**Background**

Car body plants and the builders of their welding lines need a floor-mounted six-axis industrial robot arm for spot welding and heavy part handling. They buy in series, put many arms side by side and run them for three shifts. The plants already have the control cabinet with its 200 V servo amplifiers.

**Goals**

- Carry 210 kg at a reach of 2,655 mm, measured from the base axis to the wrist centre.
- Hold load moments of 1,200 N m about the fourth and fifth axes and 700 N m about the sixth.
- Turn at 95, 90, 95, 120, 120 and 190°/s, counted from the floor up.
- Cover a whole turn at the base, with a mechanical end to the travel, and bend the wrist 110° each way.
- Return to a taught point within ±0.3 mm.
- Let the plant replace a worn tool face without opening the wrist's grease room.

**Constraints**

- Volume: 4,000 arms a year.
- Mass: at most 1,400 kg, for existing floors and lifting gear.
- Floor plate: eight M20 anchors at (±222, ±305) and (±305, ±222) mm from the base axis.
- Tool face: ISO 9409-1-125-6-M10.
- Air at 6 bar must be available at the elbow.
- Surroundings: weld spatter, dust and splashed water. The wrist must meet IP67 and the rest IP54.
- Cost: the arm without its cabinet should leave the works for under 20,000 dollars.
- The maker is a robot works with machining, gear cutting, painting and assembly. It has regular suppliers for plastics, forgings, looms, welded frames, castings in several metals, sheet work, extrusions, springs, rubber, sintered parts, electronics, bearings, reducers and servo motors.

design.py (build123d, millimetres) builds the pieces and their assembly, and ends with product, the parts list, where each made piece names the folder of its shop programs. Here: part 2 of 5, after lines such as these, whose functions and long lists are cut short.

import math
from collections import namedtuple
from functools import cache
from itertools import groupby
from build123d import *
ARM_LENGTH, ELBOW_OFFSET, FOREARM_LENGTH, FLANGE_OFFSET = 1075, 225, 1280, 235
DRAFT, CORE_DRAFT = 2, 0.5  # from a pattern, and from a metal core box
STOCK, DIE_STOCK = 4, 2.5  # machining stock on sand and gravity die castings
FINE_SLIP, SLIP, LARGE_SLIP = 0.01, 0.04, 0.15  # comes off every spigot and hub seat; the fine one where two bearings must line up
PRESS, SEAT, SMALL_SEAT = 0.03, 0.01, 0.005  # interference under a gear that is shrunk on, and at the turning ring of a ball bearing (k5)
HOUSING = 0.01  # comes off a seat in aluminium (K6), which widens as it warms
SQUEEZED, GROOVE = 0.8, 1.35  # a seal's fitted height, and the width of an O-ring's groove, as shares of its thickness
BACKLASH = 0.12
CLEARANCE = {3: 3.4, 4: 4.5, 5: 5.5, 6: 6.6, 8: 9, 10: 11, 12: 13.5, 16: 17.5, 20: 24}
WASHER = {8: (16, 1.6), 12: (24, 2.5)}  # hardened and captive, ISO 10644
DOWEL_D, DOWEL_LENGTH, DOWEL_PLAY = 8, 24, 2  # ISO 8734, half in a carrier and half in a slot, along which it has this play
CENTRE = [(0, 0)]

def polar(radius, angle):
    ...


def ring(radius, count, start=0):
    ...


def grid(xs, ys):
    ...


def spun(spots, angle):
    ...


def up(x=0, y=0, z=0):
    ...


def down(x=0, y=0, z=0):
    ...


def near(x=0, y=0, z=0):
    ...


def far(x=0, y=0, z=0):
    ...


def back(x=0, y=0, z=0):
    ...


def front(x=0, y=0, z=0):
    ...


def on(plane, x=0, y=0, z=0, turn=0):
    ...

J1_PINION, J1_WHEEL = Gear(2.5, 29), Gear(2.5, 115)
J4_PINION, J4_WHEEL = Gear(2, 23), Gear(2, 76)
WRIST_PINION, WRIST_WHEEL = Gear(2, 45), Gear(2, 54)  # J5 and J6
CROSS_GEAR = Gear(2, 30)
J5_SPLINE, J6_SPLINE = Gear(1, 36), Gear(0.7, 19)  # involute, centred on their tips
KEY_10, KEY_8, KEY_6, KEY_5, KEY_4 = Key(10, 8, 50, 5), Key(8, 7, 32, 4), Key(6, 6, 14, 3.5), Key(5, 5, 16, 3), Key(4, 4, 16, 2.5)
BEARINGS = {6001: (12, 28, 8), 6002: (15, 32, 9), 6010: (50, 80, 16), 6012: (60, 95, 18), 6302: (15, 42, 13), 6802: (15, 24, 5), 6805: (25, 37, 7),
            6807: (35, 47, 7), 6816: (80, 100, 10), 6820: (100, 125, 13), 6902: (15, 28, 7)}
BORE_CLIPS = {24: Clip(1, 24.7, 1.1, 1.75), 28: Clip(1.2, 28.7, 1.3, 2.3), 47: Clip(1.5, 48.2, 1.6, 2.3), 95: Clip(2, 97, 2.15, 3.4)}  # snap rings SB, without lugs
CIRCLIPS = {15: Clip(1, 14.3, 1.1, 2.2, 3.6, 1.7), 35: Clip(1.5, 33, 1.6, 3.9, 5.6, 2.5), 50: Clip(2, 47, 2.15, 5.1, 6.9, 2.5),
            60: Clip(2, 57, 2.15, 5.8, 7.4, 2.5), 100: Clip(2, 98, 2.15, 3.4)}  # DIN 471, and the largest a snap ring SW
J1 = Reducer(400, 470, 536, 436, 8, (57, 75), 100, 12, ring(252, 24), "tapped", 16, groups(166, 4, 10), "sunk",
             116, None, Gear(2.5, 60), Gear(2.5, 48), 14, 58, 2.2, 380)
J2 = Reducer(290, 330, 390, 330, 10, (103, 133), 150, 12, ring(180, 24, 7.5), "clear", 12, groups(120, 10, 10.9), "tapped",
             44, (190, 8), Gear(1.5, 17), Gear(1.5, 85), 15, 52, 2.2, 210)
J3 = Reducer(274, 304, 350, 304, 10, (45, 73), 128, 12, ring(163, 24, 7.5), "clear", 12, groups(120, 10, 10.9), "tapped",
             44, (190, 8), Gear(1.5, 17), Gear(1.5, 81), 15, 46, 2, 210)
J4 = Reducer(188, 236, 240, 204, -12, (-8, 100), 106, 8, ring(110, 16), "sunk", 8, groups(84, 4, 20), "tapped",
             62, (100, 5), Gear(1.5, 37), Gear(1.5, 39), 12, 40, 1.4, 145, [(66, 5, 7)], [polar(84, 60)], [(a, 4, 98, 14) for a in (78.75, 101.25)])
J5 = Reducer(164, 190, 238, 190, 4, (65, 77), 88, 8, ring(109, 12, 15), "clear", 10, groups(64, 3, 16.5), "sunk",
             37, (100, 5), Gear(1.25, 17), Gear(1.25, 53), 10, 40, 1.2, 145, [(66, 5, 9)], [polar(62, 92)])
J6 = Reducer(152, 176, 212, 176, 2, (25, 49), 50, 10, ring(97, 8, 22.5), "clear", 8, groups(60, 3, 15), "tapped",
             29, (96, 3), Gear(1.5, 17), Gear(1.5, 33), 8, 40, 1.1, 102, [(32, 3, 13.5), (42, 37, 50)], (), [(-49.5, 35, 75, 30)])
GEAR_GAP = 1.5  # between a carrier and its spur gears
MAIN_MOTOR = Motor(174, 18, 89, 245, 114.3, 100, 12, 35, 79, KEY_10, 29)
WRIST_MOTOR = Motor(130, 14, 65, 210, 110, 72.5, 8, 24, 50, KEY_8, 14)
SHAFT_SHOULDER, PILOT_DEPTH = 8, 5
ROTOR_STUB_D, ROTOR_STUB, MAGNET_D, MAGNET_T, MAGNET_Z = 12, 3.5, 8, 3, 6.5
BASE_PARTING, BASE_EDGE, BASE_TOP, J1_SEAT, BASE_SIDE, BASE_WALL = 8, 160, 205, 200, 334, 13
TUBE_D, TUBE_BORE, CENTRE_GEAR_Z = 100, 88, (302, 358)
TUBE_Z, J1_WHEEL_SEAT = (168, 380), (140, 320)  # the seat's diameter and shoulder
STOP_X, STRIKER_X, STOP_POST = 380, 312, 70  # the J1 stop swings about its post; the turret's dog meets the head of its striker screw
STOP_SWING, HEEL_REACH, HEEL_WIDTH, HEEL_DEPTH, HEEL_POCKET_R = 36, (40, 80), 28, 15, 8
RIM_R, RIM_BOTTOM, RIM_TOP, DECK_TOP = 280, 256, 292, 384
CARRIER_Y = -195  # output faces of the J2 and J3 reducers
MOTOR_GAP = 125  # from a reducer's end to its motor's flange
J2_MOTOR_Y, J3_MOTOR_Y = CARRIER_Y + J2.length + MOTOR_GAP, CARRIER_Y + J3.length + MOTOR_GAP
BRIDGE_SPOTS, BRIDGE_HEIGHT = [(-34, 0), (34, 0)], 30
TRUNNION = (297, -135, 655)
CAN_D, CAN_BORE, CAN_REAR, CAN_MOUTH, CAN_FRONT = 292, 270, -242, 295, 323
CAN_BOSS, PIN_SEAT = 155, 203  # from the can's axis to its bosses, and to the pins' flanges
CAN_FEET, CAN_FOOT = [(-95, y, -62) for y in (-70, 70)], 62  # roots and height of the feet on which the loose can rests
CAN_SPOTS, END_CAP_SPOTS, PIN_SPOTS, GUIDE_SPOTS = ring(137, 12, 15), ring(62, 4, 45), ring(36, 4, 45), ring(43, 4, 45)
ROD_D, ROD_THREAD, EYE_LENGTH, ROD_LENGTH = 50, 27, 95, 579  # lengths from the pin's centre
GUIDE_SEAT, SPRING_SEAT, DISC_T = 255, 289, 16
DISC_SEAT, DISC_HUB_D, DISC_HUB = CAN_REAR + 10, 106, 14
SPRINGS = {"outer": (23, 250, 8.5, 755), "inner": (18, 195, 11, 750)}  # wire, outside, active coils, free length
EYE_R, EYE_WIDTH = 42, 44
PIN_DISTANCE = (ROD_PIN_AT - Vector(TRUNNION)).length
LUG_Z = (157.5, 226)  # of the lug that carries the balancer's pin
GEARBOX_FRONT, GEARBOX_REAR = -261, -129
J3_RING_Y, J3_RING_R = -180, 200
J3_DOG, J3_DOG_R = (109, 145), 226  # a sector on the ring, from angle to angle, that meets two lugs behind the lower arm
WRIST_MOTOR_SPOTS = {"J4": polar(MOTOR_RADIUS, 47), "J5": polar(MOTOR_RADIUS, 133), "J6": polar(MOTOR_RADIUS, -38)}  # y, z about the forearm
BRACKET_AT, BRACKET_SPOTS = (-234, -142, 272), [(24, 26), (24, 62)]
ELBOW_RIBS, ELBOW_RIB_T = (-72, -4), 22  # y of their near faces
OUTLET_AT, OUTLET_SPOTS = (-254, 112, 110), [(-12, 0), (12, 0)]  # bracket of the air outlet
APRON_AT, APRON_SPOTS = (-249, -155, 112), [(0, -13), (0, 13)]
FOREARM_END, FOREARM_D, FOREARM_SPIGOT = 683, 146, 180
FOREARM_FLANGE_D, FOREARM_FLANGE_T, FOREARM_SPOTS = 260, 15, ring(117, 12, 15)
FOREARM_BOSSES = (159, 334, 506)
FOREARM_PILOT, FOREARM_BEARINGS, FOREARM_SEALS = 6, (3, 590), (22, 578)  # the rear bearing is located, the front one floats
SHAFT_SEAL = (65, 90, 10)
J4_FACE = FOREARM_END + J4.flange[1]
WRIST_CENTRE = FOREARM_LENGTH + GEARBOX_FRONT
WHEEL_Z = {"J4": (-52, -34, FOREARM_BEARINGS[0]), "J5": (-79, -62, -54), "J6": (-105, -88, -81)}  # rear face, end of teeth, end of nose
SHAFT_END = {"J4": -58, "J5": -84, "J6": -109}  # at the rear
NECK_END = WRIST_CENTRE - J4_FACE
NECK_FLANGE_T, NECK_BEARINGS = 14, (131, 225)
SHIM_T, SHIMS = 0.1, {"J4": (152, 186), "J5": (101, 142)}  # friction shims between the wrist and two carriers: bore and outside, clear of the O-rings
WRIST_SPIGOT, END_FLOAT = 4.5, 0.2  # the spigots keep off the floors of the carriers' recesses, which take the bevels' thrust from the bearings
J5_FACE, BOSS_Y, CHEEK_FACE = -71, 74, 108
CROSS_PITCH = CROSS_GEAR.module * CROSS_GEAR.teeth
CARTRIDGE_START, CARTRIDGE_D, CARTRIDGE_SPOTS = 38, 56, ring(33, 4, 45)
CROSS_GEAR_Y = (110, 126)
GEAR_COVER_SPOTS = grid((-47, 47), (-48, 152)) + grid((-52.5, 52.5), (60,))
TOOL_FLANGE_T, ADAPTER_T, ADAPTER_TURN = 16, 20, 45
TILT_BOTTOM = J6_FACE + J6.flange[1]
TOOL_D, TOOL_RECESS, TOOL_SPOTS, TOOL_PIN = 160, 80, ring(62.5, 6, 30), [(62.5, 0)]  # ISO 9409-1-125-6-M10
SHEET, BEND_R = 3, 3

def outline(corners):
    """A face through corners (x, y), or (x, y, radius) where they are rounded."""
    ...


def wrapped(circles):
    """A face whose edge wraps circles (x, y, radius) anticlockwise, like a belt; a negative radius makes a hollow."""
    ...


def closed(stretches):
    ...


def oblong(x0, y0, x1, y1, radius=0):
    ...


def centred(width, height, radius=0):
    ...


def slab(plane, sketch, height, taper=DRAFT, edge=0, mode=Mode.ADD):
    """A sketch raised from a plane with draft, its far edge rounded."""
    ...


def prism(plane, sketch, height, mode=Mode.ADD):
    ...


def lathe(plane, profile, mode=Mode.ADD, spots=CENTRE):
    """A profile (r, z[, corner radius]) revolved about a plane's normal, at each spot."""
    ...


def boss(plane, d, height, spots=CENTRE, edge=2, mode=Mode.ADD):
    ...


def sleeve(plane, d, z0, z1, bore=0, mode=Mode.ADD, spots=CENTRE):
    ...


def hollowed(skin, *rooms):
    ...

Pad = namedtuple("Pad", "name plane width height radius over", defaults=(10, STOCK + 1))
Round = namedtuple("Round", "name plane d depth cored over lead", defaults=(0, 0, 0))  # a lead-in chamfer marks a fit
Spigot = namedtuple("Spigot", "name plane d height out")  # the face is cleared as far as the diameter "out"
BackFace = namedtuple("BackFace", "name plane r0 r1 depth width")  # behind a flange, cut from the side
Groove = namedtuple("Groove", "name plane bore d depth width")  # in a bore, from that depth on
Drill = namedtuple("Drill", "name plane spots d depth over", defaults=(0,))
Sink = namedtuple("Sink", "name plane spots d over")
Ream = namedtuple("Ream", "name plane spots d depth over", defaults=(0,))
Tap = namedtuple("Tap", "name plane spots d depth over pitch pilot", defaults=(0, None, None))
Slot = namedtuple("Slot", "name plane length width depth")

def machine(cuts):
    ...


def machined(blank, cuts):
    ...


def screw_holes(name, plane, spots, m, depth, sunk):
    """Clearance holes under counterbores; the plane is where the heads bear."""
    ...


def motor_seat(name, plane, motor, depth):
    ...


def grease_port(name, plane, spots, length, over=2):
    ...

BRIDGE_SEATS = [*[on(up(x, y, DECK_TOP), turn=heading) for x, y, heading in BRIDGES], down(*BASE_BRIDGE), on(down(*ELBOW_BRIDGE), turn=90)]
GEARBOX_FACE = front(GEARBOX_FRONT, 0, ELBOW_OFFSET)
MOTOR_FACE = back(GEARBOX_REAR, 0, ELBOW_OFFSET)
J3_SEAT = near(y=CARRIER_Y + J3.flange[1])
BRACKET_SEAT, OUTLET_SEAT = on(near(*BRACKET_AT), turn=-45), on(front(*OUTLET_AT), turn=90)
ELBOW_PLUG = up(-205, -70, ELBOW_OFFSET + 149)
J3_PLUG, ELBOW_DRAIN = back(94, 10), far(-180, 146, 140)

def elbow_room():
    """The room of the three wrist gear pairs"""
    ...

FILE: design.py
@cache
def elbow_skin():
    with BuildPart() as skin:
        lathe(far(), [(0, J3_RING_Y), (J3_RING_R - 0.5, J3_RING_Y), (J3_RING_R + 1, -152), (190, -140),
                      (186, -92, 14), (170, -84, 8), (166, -26, 30), (0, -22)])
        slab(far(y=-30), centred(182, 182, 20), J3_MOTOR_Y + STOCK + 30)
        slab(near(y=-129), outline([(-24, -180), (0, -220, 5), (54, -217, 5), (79, -166)]), 25, 1, 3)  # lug under the ring
        dog = [polar(185, J3_DOG[0]), *[(*polar(J3_DOG_R, a), 4) for a in (J3_DOG[0], sum(J3_DOG) / 2, J3_DOG[1])], polar(185, J3_DOG[1])]
        slab(near(y=-146), outline(dog), 33, CORE_DRAFT, 1)
        for plug in (J3_PLUG, ELBOW_PLUG, ELBOW_DRAIN):
            boss(on(plug, z=-14), 24, 14, edge=0)
        # gearbox: the forearm's flange, and a lobe for each motor
        lathe(GEARBOX_FACE, [(0, STOCK), (FOREARM_FLANGE_D / 2, STOCK), (FOREARM_FLANGE_D / 2, -33, 5), (110, -37, 8), (109, -120), (0, -120)])
        lobes = [(-138, 4, 16), (-74, -78, 60), (4, -104, 10), (4, -135, 14), (145, -135, 16), (138, 141, 16), (-138, 141, 16)]
        slab(front(GEARBOX_REAR + STOCK, 0, ELBOW_OFFSET), outline([(z, y, r) for y, z, r in lobes]), 131, 1, 8)
        # Two necks, joined by a web, carry the gearbox's floor on the cup's whole width; gussets run into its floor and its near wall
        for y, width in ((-26, 76), (54, 46)):
            slab(near(y=y), outline([(-184, 165), (-184, 10, 60), (-88, -74), (-70, 80), (-132, 86), (-132, 165)]), width, CORE_DRAFT, 8)
        slab(near(y=20), outline([(-183, 150), (-183, 14, 60), (-130, -34, 6), (-114, -18, 6), (-158, 24, 30), (-158, 150)]), 56, CORE_DRAFT)
        slab(near(y=2), outline([(-165, 172), (-165, 66), (10, 66, 14), (10, 160, 30), (-60, 172, 100)]), 34, CORE_DRAFT, 6)
        slab(near(y=-60), outline([(-174, 228), (-176, 70, 20), (-20, 70, 14), (6, 170, 14), (-131, 219), (-131, 228)]), 48, CORE_DRAFT, 4)
        # Two ribs prop the forearm's flange on the necks
        for y in ELBOW_RIBS:
            slab(far(y=y), outline([(-255, -160), (-255, -96), (-177, -18), (-170, -160)]), ELBOW_RIB_T, CORE_DRAFT, 4)
        # bosses for equipment on top, and for the cable bracket and apron on the near side
        boss(up(z=ELBOW_OFFSET + 130), 30, 19, grid((-236, -172), (-95, 95)), 0)
        slab(up(-143, 0, ELBOW_OFFSET + 130), centred(24, 236, 6), 20, edge=3)
        slab(on(BRACKET_SEAT, 22, 44, -14), centred(36, 72, 8), 14 + STOCK)
        slab(on(near(*APRON_AT), z=-130), centred(23, 52, 8), 130 + STOCK, 1)
        slab(on(BRIDGE_SEATS[3], z=-10), centred(96, 34, 8), 10, edge=2)
        slab(on(near(-164, -40, 152), turn=-35), centred(50, 44, 8), 72, edge=3)
    return skin.part


@cache
def elbow_cup_room():
    seat = CARRIER_Y + J3.flange[1] - STOCK
    with BuildPart() as room:
        lathe(far(), [(0, -220), (179, -220), (177.5, seat), (148, seat), (146, -44, 14), (80, -40), (74, -34), (72, 36, 10), (53, 42), (53, 100), (0, 100)])
    return room.part


@cache
def elbow_casting():
    return hollowed(elbow_skin(), elbow_room(), elbow_cup_room())


ELBOW_CUTS = [
    Round("J3 flange seat", J3_SEAT, J3.flange_d + 3, 0, 296, STOCK + 1),
    Round("J3 spigot", J3_SEAT, J3.spigot_d, 57, 292, lead=1),
    Tap("J3 case screws", J3_SEAT, J3.case_spots, 12, 30),
    Tap("threads for J3 range stops", near(y=J3_RING_Y), [polar(188.5, a) for a in range(-105, 121, 15)], 10, 14),
    Pad("bracket seat", on(BRACKET_SEAT, 22, 44), 54, 92),
    Pad("apron seat", near(*APRON_AT), 36, 66),
    Tap("bracket screws", BRACKET_SEAT, BRACKET_SPOTS, 8, 15),
    Tap("apron screws", near(*APRON_AT), APRON_SPOTS, 6, 12),
    Tap("clamp threads", on(near(-164, -112, 152), turn=-35), [(-13, -8), (-13, 8)], 6, 12),
    Tap("hose clip thread", near(-143, -137.5, ELBOW_OFFSET + 112), CENTRE, 5, 8, 1),
    Pad("J3 motor face", far(y=J3_MOTOR_Y), 220, 220, 25),
    *motor_seat("J3", far(y=J3_MOTOR_Y), MAIN_MOTOR, 8),
    Round("forearm face", GEARBOX_FACE, FOREARM_FLANGE_D + 10, 0, 172, STOCK + 1),
    Round("O-ring recess", GEARBOX_FACE, FOREARM_SPIGOT + 4 * GROOVE, 2 * SQUEEZED, 172),
    Round("forearm pilot", on(GEARBOX_FACE, z=-2 * SQUEEZED), FOREARM_SPIGOT, FOREARM_PILOT, 172, lead=0.5),
    Tap("forearm screws", GEARBOX_FACE, FOREARM_SPOTS, 12, 25.5, pilot=28.5),
    Pad("air outlet seat", on(OUTLET_SEAT, 8, 6), 68, 40, 10, 3),
    Tap("air outlet screws", OUTLET_SEAT, OUTLET_SPOTS, 6, 12),
    Pad("J4 and J5 motor face", on(MOTOR_FACE, 0, 84), 360, 176, 31.5),
    Pad("J6 motor face", on(MOTOR_FACE, 98, -48), 180, 166, 31.5),
    *[cut for name, spot in WRIST_MOTOR_SPOTS.items() for cut in motor_seat(name, on(MOTOR_FACE, *spot), WRIST_MOTOR, 7)],
    Tap("equipment threads", up(z=ELBOW_OFFSET + 149), grid((-236, -172), (-95, 95)), 12, 16),
    Tap("tie bridge screws", BRIDGE_SEATS[3], BRIDGE_SPOTS, 6, 11),
    Tap("gearbox grease inlet", ELBOW_PLUG, CENTRE, 10, 10, pitch=1, pilot=30),
    Tap("gearbox grease outlet", ELBOW_DRAIN, CENTRE, 10, 10, pitch=1, pilot=32),
    Tap("J3 grease inlet", J3_PLUG, CENTRE, 10, 10, pitch=1, pilot=26),
]


def make_elbow_housing():
    return machined(elbow_casting(), ELBOW_CUTS)


# ======================================================================== Forearm

@cache
def forearm_room():
    rear, forward, spigot, face = -FOREARM_PILOT - DIE_STOCK, FOREARM_BEARINGS[1], FOREARM_SPIGOT / 2 + DIE_STOCK, FOREARM_END + DIE_STOCK
    with BuildPart() as room:
        lathe(up(), [(0, -45), (140, -45), (140, -DIE_STOCK), (spigot, -DIE_STOCK), (spigot, rear), (42, rear), (42, 35, 2), (52, 35, 2), (56, 23, 4), (74, 22, 4),
                     (62, 58, 40), (62, forward - 18, 8), (42, forward - 16, 2), (42, forward + 22), (66, forward + 22, 12), (99, 650, 10), (99, face),
                     (136, face), (136, face + 40), (0, face + 40)])
    return room.part


@cache
def forearm_skin():
    r, rim = FOREARM_D / 2, FOREARM_FLANGE_D / 2
    with BuildPart() as skin:
        lathe(up(), [(0, -12), (rim, -12), (rim, FOREARM_FLANGE_T + 1, 3), (92, FOREARM_FLANGE_T + 5, 8), (77, 56, 40), (76, 72, 8), (82, 82, 8), (82, 96, 8),
              (r, 108, 10),
                     (r, 546, 10), (80, 556, 6), (80, 568, 6), (r + 1, 578, 8), (r + 3, 612, 40), (126, 654, 14), (126, FOREARM_END + 6), (0, FOREARM_END + 6)])
        for z in FOREARM_BOSSES:
            boss(back(55, 0, z), 30, 32, [(-22, 0), (22, 0)], 3)
    return skin.part


@cache
def forearm_casting():
    return hollowed(forearm_skin(), forearm_room())


FOREARM_PLUG = Plane((*polar(126, 78.75), 668), z_dir=(*polar(1, 78.75), 0))
FOREARM_CUTS = [
    Round("front face", up(z=FOREARM_END), 262, 0, 186, DIE_STOCK + 2),
    Round("J4 spigot", up(z=FOREARM_END), J4.spigot_d, 7, 186, lead=1),
    Round("front bearing mouth", up(z=FOREARM_BEARINGS[1] + 20), 110, 0, 84, 3),
    Round("front bearing seat", up(z=FOREARM_BEARINGS[1] + 20), 95, 21, 84, lead=1),
    Round("front seal seat", up(z=FOREARM_BEARINGS[1] - 1), SHAFT_SEAL[1], 11, 84),
    Tap("J4 case screws", up(z=FOREARM_END), J4.case_spots, 8, 20),
    Round("spigot face", down(z=-FOREARM_PILOT), 200, 0, 84, DIE_STOCK + 2),
    Spigot("flange face and spigot", down(), FOREARM_SPIGOT - LARGE_SLIP, FOREARM_PILOT, FOREARM_FLANGE_D + 10),
    Round("rear bearing seat", down(z=-FOREARM_PILOT), 95 - HOUSING, FOREARM_PILOT + FOREARM_BEARINGS[0] + 18, 84, lead=1),
    Round("rear seal seat", down(z=FOREARM_BEARINGS[0] + 18), SHAFT_SEAL[1], 11, 84),
    Groove("circlip groove", down(z=-FOREARM_PILOT), 95, BORE_CLIPS[95].groove, FOREARM_PILOT + FOREARM_BEARINGS[0] - BORE_CLIPS[95].width,
           BORE_CLIPS[95].width),
    Tap("J4 grease inlet", FOREARM_PLUG, CENTRE, 10, 10, pitch=1, pilot=32),
    Drill("flange holes", down(), FOREARM_SPOTS, CLEARANCE[12], FOREARM_FLANGE_T + 6),
    BackFace("flange screw seats", down(), 104, FOREARM_FLANGE_D / 2, FOREARM_FLANGE_T, 6),
    Tap("hose package threads", back(87), grid((-22, 22), FOREARM_BOSSES), 10, 16),
]


def make_forearm():
    return machined(forearm_casting(), FOREARM_CUTS)


# ======================================================================== Wrist housings

def flange_print(face, radius):
    """The end of the wrist's core, which forms a flange's face and spigot."""
    face += DIE_STOCK
    return [(38, face + WRIST_SPIGOT), (52.5, face + WRIST_SPIGOT), (52.5, face), (radius, face), (radius, face + 35), (0, face + 35)]


@cache
def wrist_room():
    with BuildPart() as room:
        lathe(back(), [(0, 0), (38, 0), (38, 150, 4), (44, 156, 6), (44, 184, 10), (54, 200, 8), (54, 220, 6), (38, 221, 2), *flange_print(NECK_END, 105)])
        lathe(near(), [(0, -BOSS_Y - 35), (62, -BOSS_Y - 35), (62, -BOSS_Y - DIE_STOCK), (25, -BOSS_Y - DIE_STOCK), (25, -54), (42, -52, 6), (42, 46, 6), (38, 52),
                       *flange_print(-J5_FACE, 90)])
    return room.part


@cache
def wrist_skin():
    seat = NECK_END - NECK_FLANGE_T
    with BuildPart() as skin:
        lathe(back(), [(0, 0), (49, 0), (50, 85, 80), (58, 108, 60), (58, 172, 80), (71, 208, 20), (72, seat - 4, 3), (95, seat - 1, 2), (95, NECK_END + 10),
              (0, NECK_END + 10)])
        lathe(far(), [(0, J5_FACE - 10), (78, J5_FACE - 10), (79, -38, 5), (67, -34, 8), (55, 20, 80), (52, BOSS_Y + 5), (0, BOSS_Y + 5)])
        # blend from the J5 flange into the neck
        lathe(Plane((0, -14, 0), (0, 0, 1), (*polar(1, 3), 0)), [(0, 10), (49, 10), (54.5, 45, 80), (54.5, 100, 80), (49, 145), (0, 145)])
    return skin.part


@cache
def wrist_casting():
    return hollowed(wrist_skin(), wrist_room())


def dowel_slot(name, face, spot, depth, d=DOWEL_D):
    """It points at the face's spigot, so that the spigot alone centres and the dowel only clocks"""
    return Slot(name, on(face, *spot, turn=math.degrees(math.atan2(spot[1], spot[0]))), d + DOWEL_PLAY, d + SLIP, depth)


WRIST_CUTS = [
    Round("spigot face", back(NECK_END + WRIST_SPIGOT), 200, 0, 76, DIE_STOCK + 2),
    Spigot("flange face and spigot", back(NECK_END - SHIM_T), J4.pilot[0] - SLIP, WRIST_SPIGOT + SHIM_T, 200),
    Round("neck bearing seats", back(NECK_END + WRIST_SPIGOT), 80 - HOUSING, NECK_END + WRIST_SPIGOT - NECK_BEARINGS[0] + END_FLOAT, 76, lead=1),
    Drill("flange holes", back(NECK_END), spun(J4.carrier_spots, 90), CLEARANCE[8], NECK_FLANGE_T + 5),
    dowel_slot("J4 dowel slot", back(NECK_END), *spun(J4.dowel, 90), NECK_FLANGE_T + 1),
    BackFace("flange screw seats", back(NECK_END), 75, 95, NECK_FLANGE_T, 6),
    Round("spigot face", near(y=J5_FACE - WRIST_SPIGOT), 120, 0, 76, DIE_STOCK + 1),
    Spigot("J5 carrier face and spigot", near(y=J5_FACE + SHIM_T), J5.pilot[0] - FINE_SLIP, WRIST_SPIGOT + SHIM_T, 170),
    Round("J5 bearing seat", near(y=J5_FACE - WRIST_SPIGOT), 80 - HOUSING, WRIST_SPIGOT - J5.pilot[1] + 16 + END_FLOAT, 76, lead=1),
    Tap("J5 carrier screws", near(y=J5_FACE), J5.carrier_spots, 10, 25.5, pilot=28),
    dowel_slot("J5 dowel slot", near(y=J5_FACE), *J5.dowel, DOWEL_LENGTH / 2 + 1),
    Round("cartridge face", far(y=BOSS_Y), 116, 0, 50, DIE_STOCK + 1),
    Round("cartridge bore", far(y=BOSS_Y), CARTRIDGE_D, 23, 50, lead=1),
    Tap("cartridge screws", far(y=BOSS_Y), CARTRIDGE_SPOTS, 5, 13),
]


def make_wrist_body():
    return machined(wrist_casting(), WRIST_CUTS)


GEAR_COVER_PLAN = (-62, -62, 62, 166, 26)  # seen from the far side, where y points down
GEAR_COVER_PLUGS = [(-30, 0), (30, 0), (0, 138)]
J5_RING_FACE = J5_FACE - J5.flange[0]
TILT_PLUG = front(-44, 20, -114)


@cache
def tilt_room():
    """The room of the J6 spur gears and the lower mitre pair"""
    bottom = up(z=TILT_BOTTOM - STOCK)
    with BuildPart() as room:
        lathe(bottom, [(0, -30), (85.5, -30), (85.5, 0), (85, 6), (64, 6), (63, 22, 6), (29.5, 22, 3), (29.5, 50, 6), (0, 50)])
        prism(bottom, oblong(-26, 4, 26, 37), 44)
        lathe(far(z=-2 * CROSS_PITCH), [(0, -24), (29, -24, 13), (29, 37), (24, 37), (24, BOSS_Y + 3), (37, BOSS_Y + 3), (37, 145), (0, 145)])
    return room.part


@cache
def tilt_casting():
    bottom = TILT_BOTTOM - STOCK
    with BuildPart() as casting:
        # flange of the J6 reducer, sloped fore and aft to clear the neck at full tilt
        flange = [(110, -50, 30), (110, 50, 30), (58, CHEEK_FACE, 10), (-58, CHEEK_FACE, 10), (-110, 50, 30), (-110, -50, 30), (-66, -124, 30), (66, -124, 30)]
        slab(up(z=bottom), outline(flange), 44)
        prism(near(y=150), outline([(-125, bottom), (125, bottom), (125, -163), (60, -131, 40), (-60, -131, 40), (-125, -157)]), 300, Mode.INTERSECT)
        # ring of the J5 reducer on its web, bevel box, and far cheek
        lathe(near(), [(0, 84), (112, 84, 8), (120, 108, 20), (119, DIE_STOCK - J5_RING_FACE), (0, DIE_STOCK - J5_RING_FACE)])
        slab(near(y=-86), outline([(-92, -60), (-78, -125, 40), (-84, -160), (84, -160), (78, -125, 40), (92, -60)]), 34, edge=8)
        lathe(far(z=-2 * CROSS_PITCH), [(0, -36), (40, -36, 24), (41, 58, 8), (46, 68, 8), (46, 90), (0, 90)])
        boss(on(TILT_PLUG, z=-12), 22, 12)
        slab(far(y=BOSS_Y + 4), oblong(*GEAR_COVER_PLAN), CHEEK_FACE + DIE_STOCK - BOSS_Y - 4, CORE_DRAFT)
        sleeve(near(), J5.body_d - 2 * DIE_STOCK, 80, 145, mode=Mode.SUBTRACT)
        sleeve(far(), 87, BOSS_Y, 115, mode=Mode.SUBTRACT)
        add(tilt_room(), mode=Mode.SUBTRACT)
    return casting.part


LOWER_CROSS = far(0, BOSS_Y, -2 * CROSS_PITCH)
TILT_CUTS = [
    Pad("J6 flange face", down(0, -8, TILT_BOTTOM), 250, 270, 25),
    Round("J6 spigot", down(z=TILT_BOTTOM), J6.spigot_d, 6.5, 126, lead=1),
    Round("spur gear room", down(z=TILT_BOTTOM + 6.5), 134, 6, 126),
    Tap("J6 case screws", down(z=TILT_BOTTOM), J6.case_spots, 10, 18.5, pilot=21),
    Round("J5 flange face", near(y=J5_RING_FACE), 250, 0, 185, DIE_STOCK + 1),
    Round("J5 case bore", near(y=J5_RING_FACE), J5.body_d, 54, 185, lead=1),
    Tap("J5 cover screws", near(y=J5_RING_FACE), J5.case_spots, 8, 18),
    Pad("gear cover face", far(0, CHEEK_FACE, -55), 160, 270, 25, DIE_STOCK + 1),
    Round("tilt bearing seat", far(y=CHEEK_FACE), 100 - HOUSING, 10, 87, lead=0.5),
    Round("tilt seal seat", far(y=CHEEK_FACE - 10), 95, 9, 87, 1, lead=0.5),
    Round("cartridge pocket", on(LOWER_CROSS, z=CHEEK_FACE - BOSS_Y), 81, CHEEK_FACE - BOSS_Y, 48),
    Round("cartridge bore", LOWER_CROSS, CARTRIDGE_D, 38, 48, lead=1),
    Tap("cartridge screws", LOWER_CROSS, CARTRIDGE_SPOTS, 5, 13),
    Tap("idler screw", far(0, CHEEK_FACE, -CROSS_PITCH), CENTRE, 10, 19),
    Tap("J6 grease inlet", TILT_PLUG, CENTRE, 10, 10, pitch=1, pilot=20),
    Tap("gear cover screws", far(y=CHEEK_FACE), GEAR_COVER_SPOTS, 6, 13),
]


def make_tilt_housing():
    return machined(tilt_casting(), TILT_CUTS)


@cache
def round_cover_casting():
    with BuildPart() as casting:
        lathe(up(), [(0, 25), (82, 25, 6), (84, 9), (91.5, 9, 2), (92.5, -DIE_STOCK), (120.5, -DIE_STOCK), (119.5, 24, 4), (100, 24, 2), (97, 32, 3), (15, 32, 3),
              (12, 35, 2), (0, 35)])
    return casting.part


ROUND_COVER_PLUG = up(z=34)
# Twelve screws at 24 kN press their hardened washers on the casting with 175 MPa, and hold 4,700 N m by friction, against J5's peak of 3,000.
ROUND_COVER_SEAT = up(z=15.5)
ROUND_COVER_CUTS = [
    Round("joint face", down(), 250, 0, 184, DIE_STOCK + 1),
    Round("J5 spigot", down(), J5.spigot_d, 12, 166, lead=1),
    Sink("cover screw counterbores", ROUND_COVER_SEAT, J5.case_spots, WASHER[8][0] + 1, 10),
    Drill("cover screw holes", ROUND_COVER_SEAT, J5.case_spots, CLEARANCE[8], 16.5, 10),
    *grease_port("J5 grease outlet", ROUND_COVER_PLUG, CENTRE, 14),
]


def make_round_cover():
    return machined(round_cover_casting(), ROUND_COVER_CUTS)


@cache
def gear_cover_casting():
    with BuildPart() as casting:
        slab(up(z=-DIE_STOCK), oblong(*GEAR_COVER_PLAN), 38 + DIE_STOCK, edge=5)
        slab(up(z=-DIE_STOCK), wrapped([(0, 0, 47), (0, 2 * CROSS_PITCH, 38)]), 31 + DIE_STOCK, 3, 5, Mode.SUBTRACT)
        lathe(up(), [(0, 28), (7, 28, 2), (11, 31.5), (0, 31.5)], spots=GEAR_COVER_PLUGS)
    return casting.part


GEAR_COVER_CUTS = [
    Pad("joint face", down(0, 52), 160, 270, 25, DIE_STOCK + 1),
    *screw_holes("cover screw", up(z=29), GEAR_COVER_SPOTS, 6, 30, 10),
    *grease_port("wrist grease port", up(z=37), GEAR_COVER_PLUGS, 14),
]


def make_gear_cover():
    return machined(gear_cover_casting(), GEAR_COVER_CUTS)

# ======================================================================== Balancer castings

@cache
def can_room():
    rear, mouth = CAN_REAR - 5 - STOCK, CAN_MOUTH + STOCK
    with BuildPart() as room:
        lathe(up(), [(0, rear - 40), (94, rear - 40), (94, rear), (46, rear), (46, CAN_REAR + 12), (CAN_BORE / 2, CAN_REAR + 18, 20), (CAN_BORE / 2, 235, 30),
                     (127, 258, 20), (127, mouth), (160, mouth), (160, mouth + 50), (0, mouth + 50)])
    return room.part


@cache
def can_skin():
    r = CAN_D / 2
    with BuildPart() as skin:
        lathe(up(), [(0, CAN_REAR - 12), (82, CAN_REAR - 12), (83, CAN_REAR - 4, 2), (r, CAN_REAR + 3, 30), (r, 240, 30), (r + 4, 262, 20), (r + 4, CAN_MOUTH + 8),
              (0, CAN_MOUTH + 8)])
        for side in (near, far):
            lathe(side(), [(0, 120), (48, 120), (47, CAN_BOSS + 2, 3), (0, CAN_BOSS + 7)])
        for root in CAN_FEET:
            boss(Plane(root, z_dir=(-1, 0, 0)), 30, CAN_FOOT, edge=4)
        slab(back(135, 0, 150), centred(50, 90, 6), 14, edge=2)  # pad of the warning plate
    return skin.part


@cache
def can_casting():
    return hollowed(can_skin(), can_room())


END_CAP_SEAT, BREATHER_SPOTS = down(z=CAN_REAR - 5), ring(102, 3, 60)
CAN_CUTS = [
    Round("mouth face", up(z=CAN_MOUTH), 312, 0, 254, STOCK + 1),
    Round("mouth pilot", up(z=CAN_MOUTH), 258, 8, 254, lead=1),
    Tap("front plate screws", up(z=CAN_MOUTH), CAN_SPOTS, 10, 21),
    Tap("breathers and jack threads", END_CAP_SEAT, BREATHER_SPOTS, 10, 24, pilot=26),
    Round("end cap seat", END_CAP_SEAT, 176, 0, 92, STOCK + 1),
    Groove("disc seat", END_CAP_SEAT, 92, DISC_HUB_D + 4, DISC_SEAT - END_CAP_SEAT.origin.Z, 5),
    Tap("end cap screws", END_CAP_SEAT, END_CAP_SPOTS, 6, 12),
    *[cut for side in (near, far) for cut in (Round("trunnion face", on(side(), z=CAN_BOSS), 104, 0, 0, 7),
                                              Round("trunnion bearing seat", on(side(), z=CAN_BOSS), 47, 26, lead=1))],
]


def make_balancer_can():
    return machined(can_casting(), CAN_CUTS)


@cache
def rod_eye_forging():
    """The rod leaves along -x."""
    with BuildPart() as forging:
        plan = wrapped([(0, 0, EYE_R + 1), (4.5 - EYE_LENGTH, 22, 8), (4.5 - EYE_LENGTH, -22, 8)])
        for half in (up(), down()):
            slab(half, plan, EYE_WIDTH / 2 + 1.5, 5, 3)
    return forging.part


ROD_EYE_CUTS = [
    Pad("side", up(-26, 0, EYE_WIDTH / 2), 190, 110, 25, 2),
    Round("needle bearing seat", up(z=EYE_WIDTH / 2), 58, EYE_WIDTH + 2, lead=1),
    Pad("side", down(-26, 0, -EYE_WIDTH / 2), 190, 110, 25, 2),
    Pad("rod face", front(-EYE_LENGTH), 70, 80, 25, 4),
    Tap("rod thread", front(-EYE_LENGTH), CENTRE, ROD_THREAD, 46, pitch=2),
]


def make_rod_eye():
    return machined(rod_eye_forging(), ROD_EYE_CUTS)


HEEL, HEEL_LENGTH = down(-sum(HEEL_REACH) / 2), HEEL_REACH[1] - HEEL_REACH[0]


@cache
def stop_casting():
    """A lever that the turret's dog swings aside from either side, so that J1 has a whole turn and no more."""
    with BuildPart() as casting:
        slab(up(z=-3), wrapped([(STRIKER_X - STOP_X, 0, 30), (28, -26, 16), (28, 26, 16)]), 31, edge=3)
        slab(HEEL, centred(HEEL_LENGTH + 6, HEEL_WIDTH + 6, 4), HEEL_DEPTH + 3)
        boss(up(STRIKER_X - STOP_X, 0, 20), 46, 16)
        lathe(up(), [(0, 20), (33, 20), (31, 46, 12), (18, 55, 6), (17.5, STOP_POST + 2), (0, STOP_POST + 2)])
    return casting.part


STRIKER_SEAT, STOP_TOP = up(STRIKER_X - STOP_X, 0, 34), up(z=STOP_POST - 0.3)
STOP_CUTS = [
    Pad("heel's sole", on(HEEL, z=HEEL_DEPTH), 70, 50, 10, 3),
    *[Pad("heel's flank", on(HEEL, y=side * (HEEL_WIDTH / 2 + 13)), 104, 26, 10, HEEL_DEPTH) for side in (1, -1)],
    *[Pad("heel's end", on(HEEL, side * (HEEL_LENGTH / 2 + 12)), 24, 60, 10, HEEL_DEPTH) for side in (1, -1)],
    Pad("foot", down(14), 84, 106, 10, 3),
    Sink("striker seat", STRIKER_SEAT, CENTRE, 38, 3),
    Tap("striker", STRIKER_SEAT, CENTRE, 20, 34, pilot=37),
    Sink("post face", STOP_TOP, CENTRE, 38, 3),
    Ream("pivot", STOP_TOP, CENTRE, 25, STOP_POST + 10),
]


def make_j1_stop():
    return machined(stop_casting(), STOP_CUTS)


# ======================================================================== Turned pieces and gears

# outside, inside: (diameter, z) from end to end; grooves: (diameter, z0, z1); teeth: (gear, z0, z1); keyways: (key, bore, z0, z1);
# threads: (diameter, pitch, z0, z1); cuts: what the mill does afterwards; undercuts: grooves in the bore; spline: the teeth that its bore takes
Turned = namedtuple("Turned", "outside inside grooves teeth keyways threads cuts undercuts spline", defaults=[()] * 8)


def steps(z, *lands, edge=0.5, bore=False):
    """A stepped profile from z on, each land (diameter, z at its end), with its outer corners chamfered."""
    way, profile = -1 if bore else 1, []
    for k, (d, end) in enumerate(lands):
        first = k == 0 or way * (d - lands[k - 1][0]) > 5 * edge
        last = k == len(lands) - 1 or way * (d - lands[k + 1][0]) > 5 * edge
        c = edge if end - z > 3 * edge else 0
        profile += [(d - 2 * way * c, z), (d, z + c)] if first and c else [(d, z)]
        profile += [(d, end - c), (d - 2 * way * c, end)] if last and c else [(d, end)]
        z = end
    return profile


def bores(z, *lands, edge=0.5):
    return steps(z, *lands, edge=edge, bore=True)


def tip(gear):
    return gear.module * (gear.teeth + 2)


def flank(module, teeth):
    """Radius and half tooth angle of a 20 degree involute: at the root, and at three places up to the tip."""
    pitch_r = module * teeth / 2
    base_r, root_r = pitch_r * math.cos(math.radians(20)), pitch_r - 1.25 * module

    def involute(r):
        angle = math.acos(min(base_r / r, 1))
        return math.tan(angle) - angle

    half = (math.pi * module / 2 - BACKLASH) / (2 * pitch_r) + involute(pitch_r)
    return [(r, math.degrees(half - involute(r))) for r in (root_r, max(root_r, base_r), pitch_r, pitch_r + module)]


@cache
def gear_face(gear):
    """A spur gear's outline, with a tooth on +x."""
    root, *side = flank(*gear)
    stretches = []
    for k in range(gear.teeth):
        at = 360 * k / gear.teeth
        stretches += [[Vector(*polar(root[0], at - root[1]))], [Vector(*polar(r, at - a)) for r, a in side],
                      [Vector(*polar(r, at + a)) for r, a in side[::-1]], [Vector(*polar(root[0], at + root[1]))]]
    return closed(stretches)


def spline_bore(spline):
    """Corners of the bore that slides over a spline."""
    side = [(r + SLIP / 2, a + math.degrees(SLIP / r)) for r, a in flank(*spline)]
    tooth = [(r, -a) for r, a in side] + side[::-1]
    return [polar(r, 360 * k / spline.teeth + a) for k in range(spline.teeth) for r, a in tooth]


def keyseat(key, d, z):
    return Slot("keyseat", Plane((d / 2, 0, z), (0, 0, 1), (1, 0, 0)), key.length, key.width, key.seat)


def keyway_top(key, bore):
    return bore / 2 + key.height - key.seat + 0.3


def clip_groove(d, z, way, clips=CIRCLIPS):
    return (clips[d].groove, *sorted((z, z + way * clips[d].width)))


def turned(spec):
    ends = [(0, spec.outside[0][1]), (0, spec.outside[-1][1])]
    with BuildPart() as piece:
        lathe(up(), [ends[0], *[(d / 2, z) for d, z in spec.outside], ends[1]])
        for d, z0, z1 in spec.grooves:
            sleeve(up(), 400, z0, z1, d, Mode.SUBTRACT)
        for gear, z0, z1 in spec.teeth:
            sleeve(up(), tip(gear) + 2, z0, z1, mode=Mode.SUBTRACT)
            prism(up(z=z0), gear_face(gear), z1 - z0)
            for (low, start), (high, end) in map(sorted, zip(spec.outside, spec.outside[1:])):
                if low < high and start in (z0, z1) and z0 < end < z1:  # the blank's chamfer stays on the teeth
                    lathe(up(), [(low / 2, start), (high - low / 2, start), (high - low / 2, 2 * end - start)], Mode.SUBTRACT)
        for hollow, part in groupby(spec.inside, lambda corner: corner[0] > 0):
            if hollow:
                bore = [(d / 2, z) for d, z in part]
                lathe(up(), [(0, bore[0][1]), *bore, (0, bore[-1][1])], Mode.SUBTRACT)
        for d, z0, z1 in spec.undercuts:
            sleeve(up(), d, z0, z1, mode=Mode.SUBTRACT)
        if spec.spline:
            prism(up(z=ends[0][1]), outline(spline_bore(spec.spline)), ends[1][1] - ends[0][1], Mode.SUBTRACT)
        for key, bore, z0, z1 in spec.keyways:
            prism(up(z=z0), oblong(0, -key.width / 2, keyway_top(key, bore), key.width / 2), z1 - z0, Mode.SUBTRACT)
        machine(spec.cuts)
    return piece.part


# ---- J1
CABLE_TUBE = Turned(steps(TUBE_Z[0], (TUBE_D + 0.08, J1_SEAT), (106, CENTRE_GEAR_Z[0]), (TUBE_D, TUBE_Z[1]), edge=1),
                    bores(TUBE_Z[0], (TUBE_BORE, TUBE_Z[1]), edge=1), [clip_groove(TUBE_D, CENTRE_GEAR_Z[1], 1)])
LINER_Z = (TUBE_Z[0] - 6, DECK_TOP)  # it keeps the harness off the steel, and flares at both mouths
TUBE_LINER = Turned(steps(LINER_Z[0], (TUBE_BORE + 0.08, TUBE_Z[1]), (98, LINER_Z[1])),
                    [*[(d, LINER_Z[0] + z) for d, z in ((86, 0), (83, 2.5), (82, 6))], *[(d, LINER_Z[1] - z) for d, z in ((82, 8), (84, 3), (90, 0))]])
CENTRE_GEAR = Turned(steps(CENTRE_GEAR_Z[0], (tip(J1.sun), J1_WHEEL_SEAT[1]), (J1_WHEEL_SEAT[0] + 2 * SEAT, CENTRE_GEAR_Z[1])),
                     bores(CENTRE_GEAR_Z[0], (125 - SEAT, 315), (116, 345), (125 - SEAT, CENTRE_GEAR_Z[1])), (),
                     [(J1.sun, CENTRE_GEAR_Z[0], J1_WHEEL_SEAT[1])], cuts=[keyseat(KEY_8, J1_WHEEL_SEAT[0], 339)])
CENTRE_WHEEL = Turned(steps(J1_WHEEL_SEAT[1], (168, 338), (tip(J1_WHEEL), 356), edge=0), bores(J1_WHEEL_SEAT[1], (J1_WHEEL_SEAT[0], 356)), (),
                      [(J1_WHEEL, 338, 356)], [(KEY_8, *J1_WHEEL_SEAT, 356)])


def pinion(motor, gear, z0, z1, hub, end):
    """A motor's pinion, drawn against the shaft's shoulder by a washer and screw at its end."""
    lands = [(hub, z0)] * (end < z0) + [(tip(gear), z1), (hub, -SHAFT_SHOULDER)]
    return Turned(steps(end, *lands, edge=0), bores(end, (motor.shaft_d, -SHAFT_SHOULDER)), (), [(gear, z0, z1)], [(motor.key, motor.shaft_d, end, -SHAFT_SHOULDER)])


def wheel(gear, z, bore, hub, nose, key, mouth):
    """A wrist shaft's wheel, whose nose enters the mouth of the next bore and bears on the inner ring of that shaft's bearing."""
    return Turned(steps(z[0], (tip(gear), z[1]), (hub, mouth - 1), (nose, z[2]), edge=0), bores(z[0], (bore, z[2]), edge=0.3), (), [(gear, *z[:2])],
                  [(key, bore, z[0], z[2])])


PINIONS = {"J1": pinion(MAIN_MOTOR, J1_PINION, -80, -60, 56, -80),
           "J4": Turned(steps(-99, (tip(J4_PINION), -79), (38, -SHAFT_SHOULDER), edge=0),  # its screw's head lies sunk in its end
                        [(15, -99), (14, -98.5), (14, -89), (9, -89), (9, -56), (WRIST_MOTOR.shaft_d, -56), *bores(-56, (WRIST_MOTOR.shaft_d, -SHAFT_SHOULDER))[2:]],
                        (), [(J4_PINION, -99, -79)], [(KEY_8, WRIST_MOTOR.shaft_d, -49, -SHAFT_SHOULDER)], undercuts=[(31.5, -52, -46)]),
           "J5": pinion(WRIST_MOTOR, WRIST_PINION, -71, -52, 42, -71), "J6": pinion(WRIST_MOTOR, WRIST_PINION, -45, -26, 42, -51)}
INPUT_END = 0.5 - MOTOR_GAP
INPUT_GEAR = Turned(steps(INPUT_END, (tip(J2.sun), -87), (54, -SHAFT_SHOULDER), edge=0),  # the neck clears the hob
                    [(9.6, INPUT_END), (9, INPUT_END + 0.3), (9, -81), (MAIN_MOTOR.shaft_d, -81), *bores(-81, (MAIN_MOTOR.shaft_d, -SHAFT_SHOULDER), edge=0.3)[2:]],
                    [(21, -108, -87)], [(J2.sun, INPUT_END, -108)], [(KEY_10, MAIN_MOTOR.shaft_d, -73, -SHAFT_SHOULDER)], undercuts=[(43, -76, -70)])
WHEELS = {"J4": wheel(J4_WHEEL, WHEEL_Z["J4"], 60 - SEAT, 80, 69, KEY_8, FOREARM_BEARINGS[0]),
          "J5": wheel(WRIST_WHEEL, WHEEL_Z["J5"], 35 - SEAT, 52, 38.5, KEY_6, SHAFT_END["J4"]),
          "J6": wheel(WRIST_WHEEL, WHEEL_Z["J6"], 15 - SEAT, 30, 17.8, KEY_5, SHAFT_END["J5"])}

MAGNET_HOLDER = Turned(steps(0.8, (16, MAGNET_Z + 2), edge=0.3),
                       [*bores(0.8, (ROTOR_STUB_D + SLIP, ROTOR_STUB), edge=0), (0, ROTOR_STUB), (0, MAGNET_Z),
                        (MAGNET_D + 0.1, MAGNET_Z), *bores(MAGNET_Z, (MAGNET_D + 0.1, MAGNET_Z + 2), edge=0.3)[2:]])

# ---- The three shafts in the forearm
J4_SUN_Z = (J4_FACE - J4.length - GEAR_GAP - J4.face - 1, J4_FACE - J4.length - 0.5)
# Each is located both ways by its rear bearing: the inner ring between a shoulder and the wheel, the outer between a shoulder and a snap ring.
SHAFT_SHOULDERS = {"J5": WHEEL_Z["J5"][2] + BEARINGS[6807][2], "J6": WHEEL_Z["J6"][2] + BEARINGS[6802][2]}
J4_SHAFT = Turned(steps(SHAFT_END["J4"], (60 + SEAT, FOREARM_BEARINGS[0] + 18), (SHAFT_SEAL[0], FOREARM_SEALS[0] + 14), (67.5, FOREARM_SEALS[1] - 4),
                        (SHAFT_SEAL[0], FOREARM_BEARINGS[1]), (60 + SEAT, 616), (tip(J4.sun), J4_SUN_Z[1])),
                  bores(SHAFT_END["J4"], (47 - SEAT, SHAFT_SHOULDERS["J5"]), (42, J4_SUN_Z[1])),
                  [clip_groove(60, WHEEL_Z["J4"][0], -1), clip_groove(60, FOREARM_BEARINGS[1] + 18, 1), (51, J4_SUN_Z[0] - 16, J4_SUN_Z[0])], [(J4.sun, *J4_SUN_Z)],
                  cuts=[keyseat(KEY_8, 60, -29)], undercuts=[clip_groove(47, WHEEL_Z["J5"][2], -1, BORE_CLIPS)])
J5_SPLINE_Z, J6_SPLINE_Z, SPLINE_RELIEF = (723, 739), (738, 752), 10
J5_SHAFT = Turned(steps(SHAFT_END["J5"], (35 + SEAT, SHAFT_SHOULDERS["J5"]), (tip(J5_SPLINE), J5_SPLINE_Z[1])),
                  bores(SHAFT_END["J5"], (24 - SEAT, SHAFT_SHOULDERS["J6"]), (20, 724), (23, J5_SPLINE_Z[1])),
                  [clip_groove(35, WHEEL_Z["J5"][0], -1), (33, J5_SPLINE_Z[0] - SPLINE_RELIEF, J5_SPLINE_Z[0])], [(J5_SPLINE, *J5_SPLINE_Z)],
                  cuts=[keyseat(KEY_6, 35, -69)], undercuts=[clip_groove(24, WHEEL_Z["J6"][2], -1, BORE_CLIPS)])
J6_SHAFT = Turned(steps(SHAFT_END["J6"], (15 + SMALL_SEAT, SHAFT_SHOULDERS["J6"]), (17, J6_SPLINE_Z[0] - SPLINE_RELIEF), (tip(J6_SPLINE), J6_SPLINE_Z[1])), (),
                  [clip_groove(15, WHEEL_Z["J6"][0], -1), (11.4, J6_SPLINE_Z[0] - SPLINE_RELIEF, J6_SPLINE_Z[0])], [(J6_SPLINE, *J6_SPLINE_Z)],
                  cuts=[keyseat(KEY_5, 15, -95)])
SHAFT_GUIDE = Turned(steps(365, (19.8, 390), edge=0.3), bores(365, (17 + SLIP, 390), edge=0.3))  # at mid-span, so that the J6 shaft doesn't whirl at 2,500 rpm

# ---- Wrist shafts; z runs from the apex of their bevel gears
SMALL_HUB, LARGE_HUB = (20, 38), (33, 60)
MITRE_SEAT, CROSS_SEAT = 12 + 2 * SEAT, 12 - FINE_SLIP  # the small mitre gears are pressed on cold, on the bench, with 8 kN; the cross gears slide on by hand
# At J6's rated torque each small mitre gear bears 580 N across and 145 N along its shaft, and 2.1 times that at the peak. The J6 stub runs in a
# needle cup (710 N; C 10.5 kN) and a located 6902; the J6 input shaft in a 6302 (1,150 N; C 11.9 kN, C0 5.4 kN) and a 6002, each against a shoulder.
# The 6902's two clips turn against each other in one plane: the lugs of the inner one pass 1.3 inside the outer one, which has none.
STUB_NEEDLE, STUB_BEARING, STUB_SHOULDERS = (39, 55), (228, 235), {"J5": NECK_BEARINGS[1] + 16, "J6": 239}


def spline_end(spline, z0, z1):
    """The end of a stub: the blank of its spline, bevelled, and a tapered nose that finds the coupling."""
    nose = tip(spline) - 5 * spline.module
    return [(tip(spline), z0), (tip(spline), z1 - 2 * spline.module), (nose, z1), (nose, z1 + 1), (nose - 2, z1 + 4)]


def coupling(spline, d, z0, shaft_spline):
    """A splined sleeve that floats between the shoulders of a stub and of its shaft in the forearm."""
    z1 = WRIST_CENTRE - shaft_spline[0] + SPLINE_RELIEF
    return Turned(steps(z0 + 0.5, (d, z1 - 0.5)), bores(z0 + 0.5, (tip(spline) - 4 * spline.module, z1 - 0.5), edge=1), spline=spline)


J5_STUB = Turned(steps(SMALL_HUB[1], (32 + 2 * SEAT, LARGE_HUB[1]), (44, NECK_BEARINGS[0] - 2), (50 + SEAT, NECK_BEARINGS[0] + 16), (56, NECK_BEARINGS[1]),
                       (50 + SEAT, STUB_SHOULDERS["J5"])) + spline_end(J5_SPLINE, STUB_SHOULDERS["J5"], 274),
                 bores(SMALL_HUB[1], (21, STUB_NEEDLE[1]), (20, STUB_BEARING[0] - 2), (24, STUB_BEARING[0]), (28 - SEAT, 239), (28.6, 278), edge=0.3),
                 [(33, STUB_SHOULDERS["J5"], 258)], [(J5_SPLINE, 258, 274)], cuts=[keyseat(KEY_6, 32, 52)],
                 undercuts=[clip_groove(28, STUB_BEARING[1], 1, BORE_CLIPS)])
J6_STUB = Turned(steps(SMALL_HUB[0], (MITRE_SEAT, SMALL_HUB[1]), (15 - FINE_SLIP, STUB_NEEDLE[1] + 2), (18, STUB_BEARING[0]), (15 + SMALL_SEAT, 243.3), edge=0.3)[:-1]
                 + spline_end(J6_SPLINE, 245, 261), (), [clip_groove(15, STUB_BEARING[1], 1), (11.4, STUB_SHOULDERS["J6"], 247)], [(J6_SPLINE, 247, 261)],
                 cuts=[keyseat(KEY_4, 12, 29)])
COUPLINGS = {"J5": coupling(J5_SPLINE, 48, STUB_SHOULDERS["J5"], J5_SPLINE_Z), "J6": coupling(J6_SPLINE, 21, STUB_SHOULDERS["J6"], J6_SPLINE_Z)}
J5_SUN_Z = (J5.length - J5_FACE + 1, J5.length - J5_FACE + GEAR_GAP + J5.face)
J5_INPUT = Turned(steps(SMALL_HUB[1], (32 + PRESS, LARGE_HUB[1]), (50 + SEAT, 76), (56, 79), (28, 139), (25 + SMALL_SEAT, 150), (tip(J5.sun), J5_SUN_Z[1]),
                  edge=0.3), (),
                  [(17.5, 146, J5_SUN_Z[0])], [(J5.sun, *J5_SUN_Z)], cuts=[keyseat(KEY_6, 32, 50)])
J6_INPUT_BEARINGS = (49, 85.5)
J6_INPUT = Turned(steps(SMALL_HUB[0], (MITRE_SEAT, SMALL_HUB[1]), (tip(J6.sun), 48), (21, J6_INPUT_BEARINGS[0]), (15 + SEAT, 97.5), edge=0.3), (),
                  [clip_groove(15, J6_INPUT_BEARINGS[1] + 9, 1)], [(J6.sun, SMALL_HUB[1], 48)], cuts=[keyseat(KEY_4, 12, 29)])
# A collar stands between the cross shaft's two bearings. Its nut clamps the cross gear and the outer bearing's inner ring against that collar.
CROSS_COLLAR, CROSS_THREAD = (CARTRIDGE_START + BEARINGS[6002][2], CHEEK_FACE - BEARINGS[6002][2]), (10, 1, CROSS_GEAR_Y[1] + 1.5, CROSS_GEAR_Y[1] + 9)
CROSS_WASHER = (10.5, 20, 2)  # ISO 7089
CROSS_SHAFT = Turned(steps(SMALL_HUB[0], (MITRE_SEAT, SMALL_HUB[1]), (15 + SMALL_SEAT, CROSS_COLLAR[0]), (18, CROSS_COLLAR[1]), (15 + SMALL_SEAT, CHEEK_FACE - 0.5),
                           (CROSS_SEAT, CROSS_GEAR_Y[1] - 0.5), (CROSS_THREAD[0], CROSS_THREAD[3]), edge=0.3), (),
                     [(8.4, CROSS_GEAR_Y[1] - 0.5, CROSS_THREAD[2])], threads=[CROSS_THREAD], cuts=[keyseat(KEY_4, 12, 29), keyseat(KEY_4, 12, 116.5)])
CROSS_WHEEL = Turned(steps(CHEEK_FACE, (20, CROSS_GEAR_Y[0]), (tip(CROSS_GEAR), CROSS_GEAR_Y[1]), edge=0), bores(CHEEK_FACE, (12, CROSS_GEAR_Y[1]), edge=0.3), (),
                     [(CROSS_GEAR, *CROSS_GEAR_Y)], [(KEY_4, 12, CHEEK_FACE, CROSS_GEAR_Y[1])])
IDLER_FOOT = CHEEK_FACE + 1.6  # its shoulder screw stands on a hardened washer
IDLER_RIB = (IDLER_FOOT + 8, IDLER_FOOT + 12)  # between its two ball bearings, which share 800 N (C 5.4 kN each)
IDLER = Turned(steps(CROSS_GEAR_Y[0], (tip(CROSS_GEAR), CROSS_GEAR_Y[1]), (38, IDLER_FOOT + 20), edge=0),
               bores(CROSS_GEAR_Y[0], (28 - SEAT, IDLER_RIB[0]), (24, IDLER_RIB[1]), (28 - SEAT, IDLER_FOOT + 20), edge=0.3), (), [(CROSS_GEAR, *CROSS_GEAR_Y)])
CARTRIDGE_SEAT, CARTRIDGE_RING = up(z=BOSS_Y + 10), BOSS_Y - 6
CARTRIDGE = Turned(steps(CARTRIDGE_START, (CARTRIDGE_D - FINE_SLIP, BOSS_Y), (80, CHEEK_FACE)),
                   bores(CARTRIDGE_START, (32, CROSS_COLLAR[0]), (26, CROSS_COLLAR[1] - END_FLOAT / 2), (32, CHEEK_FACE)),
                   [(CARTRIDGE_D - 4 * SQUEEZED, CARTRIDGE_RING - GROOVE, CARTRIDGE_RING + GROOVE)],
                   cuts=screw_holes("screw", CARTRIDGE_SEAT, CARTRIDGE_SPOTS, 5, 11, 24))

# ---- Tool flange to ISO 9409-1-125-6-M10, and the adapter on it, which gives the tool the same face again; z runs outward
TOOL_FLANGE = Turned(steps(-2.5, (J6.pilot[0] - SLIP, 0), (TOOL_D, TOOL_FLANGE_T)),
                     [(29, -2.5), (28, -2), (28, 0), (0, 0), (0, 8), (TOOL_RECESS, 8), (TOOL_RECESS, TOOL_FLANGE_T - 1), (TOOL_RECESS + 2, TOOL_FLANGE_T)],
                     cuts=[*screw_holes("carrier screw", up(z=7), J6.carrier_spots, 8, 11, 9),
                           Tap("tool threads", up(z=TOOL_FLANGE_T), TOOL_SPOTS, 10, TOOL_FLANGE_T + 3),
                           Ream("pin hole", up(z=TOOL_FLANGE_T), TOOL_PIN, 10, TOOL_FLANGE_T + 1)])
ADAPTER = Turned(steps(-6, (TOOL_RECESS - SLIP, 0), (TOOL_D, ADAPTER_T)), bores(-6, (60, ADAPTER_T - 8), (TOOL_RECESS, ADAPTER_T)),
                 cuts=[*screw_holes("flange screw", up(z=9.5), TOOL_SPOTS, 10, 10.5, 10.5),
                       Tap("tool threads", up(z=ADAPTER_T), spun(TOOL_SPOTS, ADAPTER_TURN), 10, ADAPTER_T + 3),
                       dowel_slot("flange dowel slot", up(z=ADAPTER_T), *TOOL_PIN, ADAPTER_T + 0.5, 10),
                       Ream("pin hole", up(z=ADAPTER_T), spun(TOOL_PIN, ADAPTER_TURN), 10, ADAPTER_T + 1)])

# ---- Balancer
ROD_END = -ROD_LENGTH - DISC_T - 27
ROD = Turned(steps(ROD_END, (ROD_THREAD, -ROD_LENGTH + 14), (ROD_D - 0.06, -EYE_LENGTH), (ROD_THREAD, 42 - EYE_LENGTH), edge=1.3), (),
             [(24, -EYE_LENGTH, 4 - EYE_LENGTH)],
             threads=[(ROD_THREAD, 2, ROD_END, ROD_END + 32), (ROD_THREAD, 2, 4 - EYE_LENGTH, 42 - EYE_LENGTH)])
SPRING_DISC = Turned(steps(-DISC_T - DISC_HUB, (DISC_HUB_D, -DISC_T), (252, 0), (201, 6), (151, 14), edge=1),
                     bores(-DISC_T - DISC_HUB, (64, -DISC_T), (ROD_THREAD + 0.1, 14)))  # the recess takes the nut and its socket
PLATE_SCREW_SEAT = up(z=CAN_FRONT - 11)
FRONT_PLATE = Turned(steps(215, (149, SPRING_SEAT), (258 - 2 * SLIP, CAN_MOUTH), (294, CAN_FRONT), edge=1.5), bores(215, (66, GUIDE_SEAT), (110, CAN_FRONT), edge=1),
                     cuts=[*screw_holes("can screw", PLATE_SCREW_SEAT, CAN_SPOTS, 10, 18, 11), Tap("guide screws", up(z=GUIDE_SEAT), GUIDE_SPOTS, 6, 14)])
ROD_GUIDE = Turned(steps(135, (66 - SLIP, GUIDE_SEAT), (100, GUIDE_SEAT + 8)), bores(135, (ROD_D, GUIDE_SEAT + 8), edge=1),
                   cuts=[Drill("screw holes", up(z=GUIDE_SEAT + 8), GUIDE_SPOTS, CLEARANCE[6], 9)])


def flanged_pin(end, *lands, idle, grooves=()):
    """A balancer pin, greased through its middle; z = 0 is its flange's underside. The grease comes out at the angle "idle", where the needles bear no load."""
    mouth = Plane((*polar(lands[0][0] / 2, idle), end + 12 + 15 * bool(grooves)), z_dir=(*polar(1, idle), 0))
    return Turned(steps(end, *lands, (100, 14), edge=1), (), grooves,
                  cuts=[*screw_holes("screw", up(z=6), PIN_SPOTS, 8, 7, 8),
                        Tap("grease nipple", up(z=14), CENTRE, 10, 8, pitch=1, pilot=6 - end - 12 * bool(grooves)),
                        Drill("grease way", mouth, CENTRE, 4, lands[0][0] / 2 - 2)])


TRUNNION_PIN = flanged_pin(-70, (40 - 0.01, CAN_BOSS - PIN_SEAT + 0.2), (50 - SLIP, 0), idle=180)  # the can bears on its rear, within 24 degrees of +x
PIN_CLIP_Z = -TRUNNION[1] - EYE_WIDTH / 2 - 0.5 - LUG_Z[1]
ROD_PIN = flanged_pin(PIN_CLIP_Z - 6, (50 - 0.02, 0), idle=-90, grooves=[clip_groove(50, PIN_CLIP_Z, -1)])


def make_cable_tube():
    return turned(CABLE_TUBE)


def make_centre_gear():
    return turned(CENTRE_GEAR)


def make_tube_liner():
    return turned(TUBE_LINER)


def make_j1_wheel():
    return turned(CENTRE_WHEEL)


def make_j1_pinion():
    return turned(PINIONS["J1"])


def make_input_gear():
    return turned(INPUT_GEAR)


def make_j4_pinion():
    return turned(PINIONS["J4"])


def make_j5_pinion():
    return turned(PINIONS["J5"])


def make_j6_pinion():
    return turned(PINIONS["J6"])


def make_j4_wheel():
    return turned(WHEELS["J4"])


def make_j5_wheel():
    return turned(WHEELS["J5"])


def make_j6_wheel():
    return turned(WHEELS["J6"])


def make_magnet_holder():
    return turned(MAGNET_HOLDER)


def make_j4_shaft():
    return turned(J4_SHAFT)


def make_j5_shaft():
    return turned(J5_SHAFT)


def make_j6_shaft():
    return turned(J6_SHAFT)


def make_shaft_guide():
    return turned(SHAFT_GUIDE)


def make_j5_stub_shaft():
    return turned(J5_STUB)


def make_j6_stub_shaft():
    return turned(J6_STUB)


def make_j5_coupling():
    return turned(COUPLINGS["J5"])


def make_j6_coupling():
    return turned(COUPLINGS["J6"])


def make_j5_input_shaft():
    return turned(J5_INPUT)


def make_j6_input_shaft():
    return turned(J6_INPUT)


def make_cross_shaft():
    return turned(CROSS_SHAFT)


def make_cross_gear():
    return turned(CROSS_WHEEL)


def make_idler_gear():
    return turned(IDLER)


def make_bearing_cartridge():
    return turned(CARTRIDGE)


def make_tool_flange():
    return turned(TOOL_FLANGE)


def make_tool_adapter():
    return turned(ADAPTER)


def make_balancer_rod():
    return turned(ROD)


def make_spring_disc():
    return turned(SPRING_DISC)


def make_front_plate():
    return turned(FRONT_PLATE)


def make_rod_guide():
    return turned(ROD_GUIDE)


def make_trunnion_pin():
    return turned(TRUNNION_PIN)


def make_rod_pin():
    return turned(ROD_PIN)


def spring_length(name, pin_distance):
    return SPRING_SEAT - (pin_distance - ROD_LENGTH) - (6 if name == "inner" else 0)


def coil_spring(name):
    wire, outside = SPRINGS[name][:2]
    with BuildPart() as spring:
        sleeve(up(), outside, 0, spring_length(name, PIN_DISTANCE), outside - 2 * wire)
    return spring.part


def make_outer_spring():
    return coil_spring("outer")


def make_inner_spring():
    return coil_spring("inner")


# ======================================================================== Sheet metal and gaskets

# The flat: corners; holes (spots, diameter); windows (x0, y0, x1, y1, radius); bends (x, angle) along y. What lies at x = 0 stays flat.
Flat = namedtuple("Flat", "corners holes windows bends thickness", defaults=((), (), SHEET))
BEND_K = 0.38
BEND = math.pi / 2 * (BEND_R + BEND_K * SHEET)  # allowance of a square bend


def plate(width, height, radius):
    return [(x * width / 2, y * height / 2, radius) for x, y in ((-1, -1), (1, -1), (1, 1), (-1, 1))]
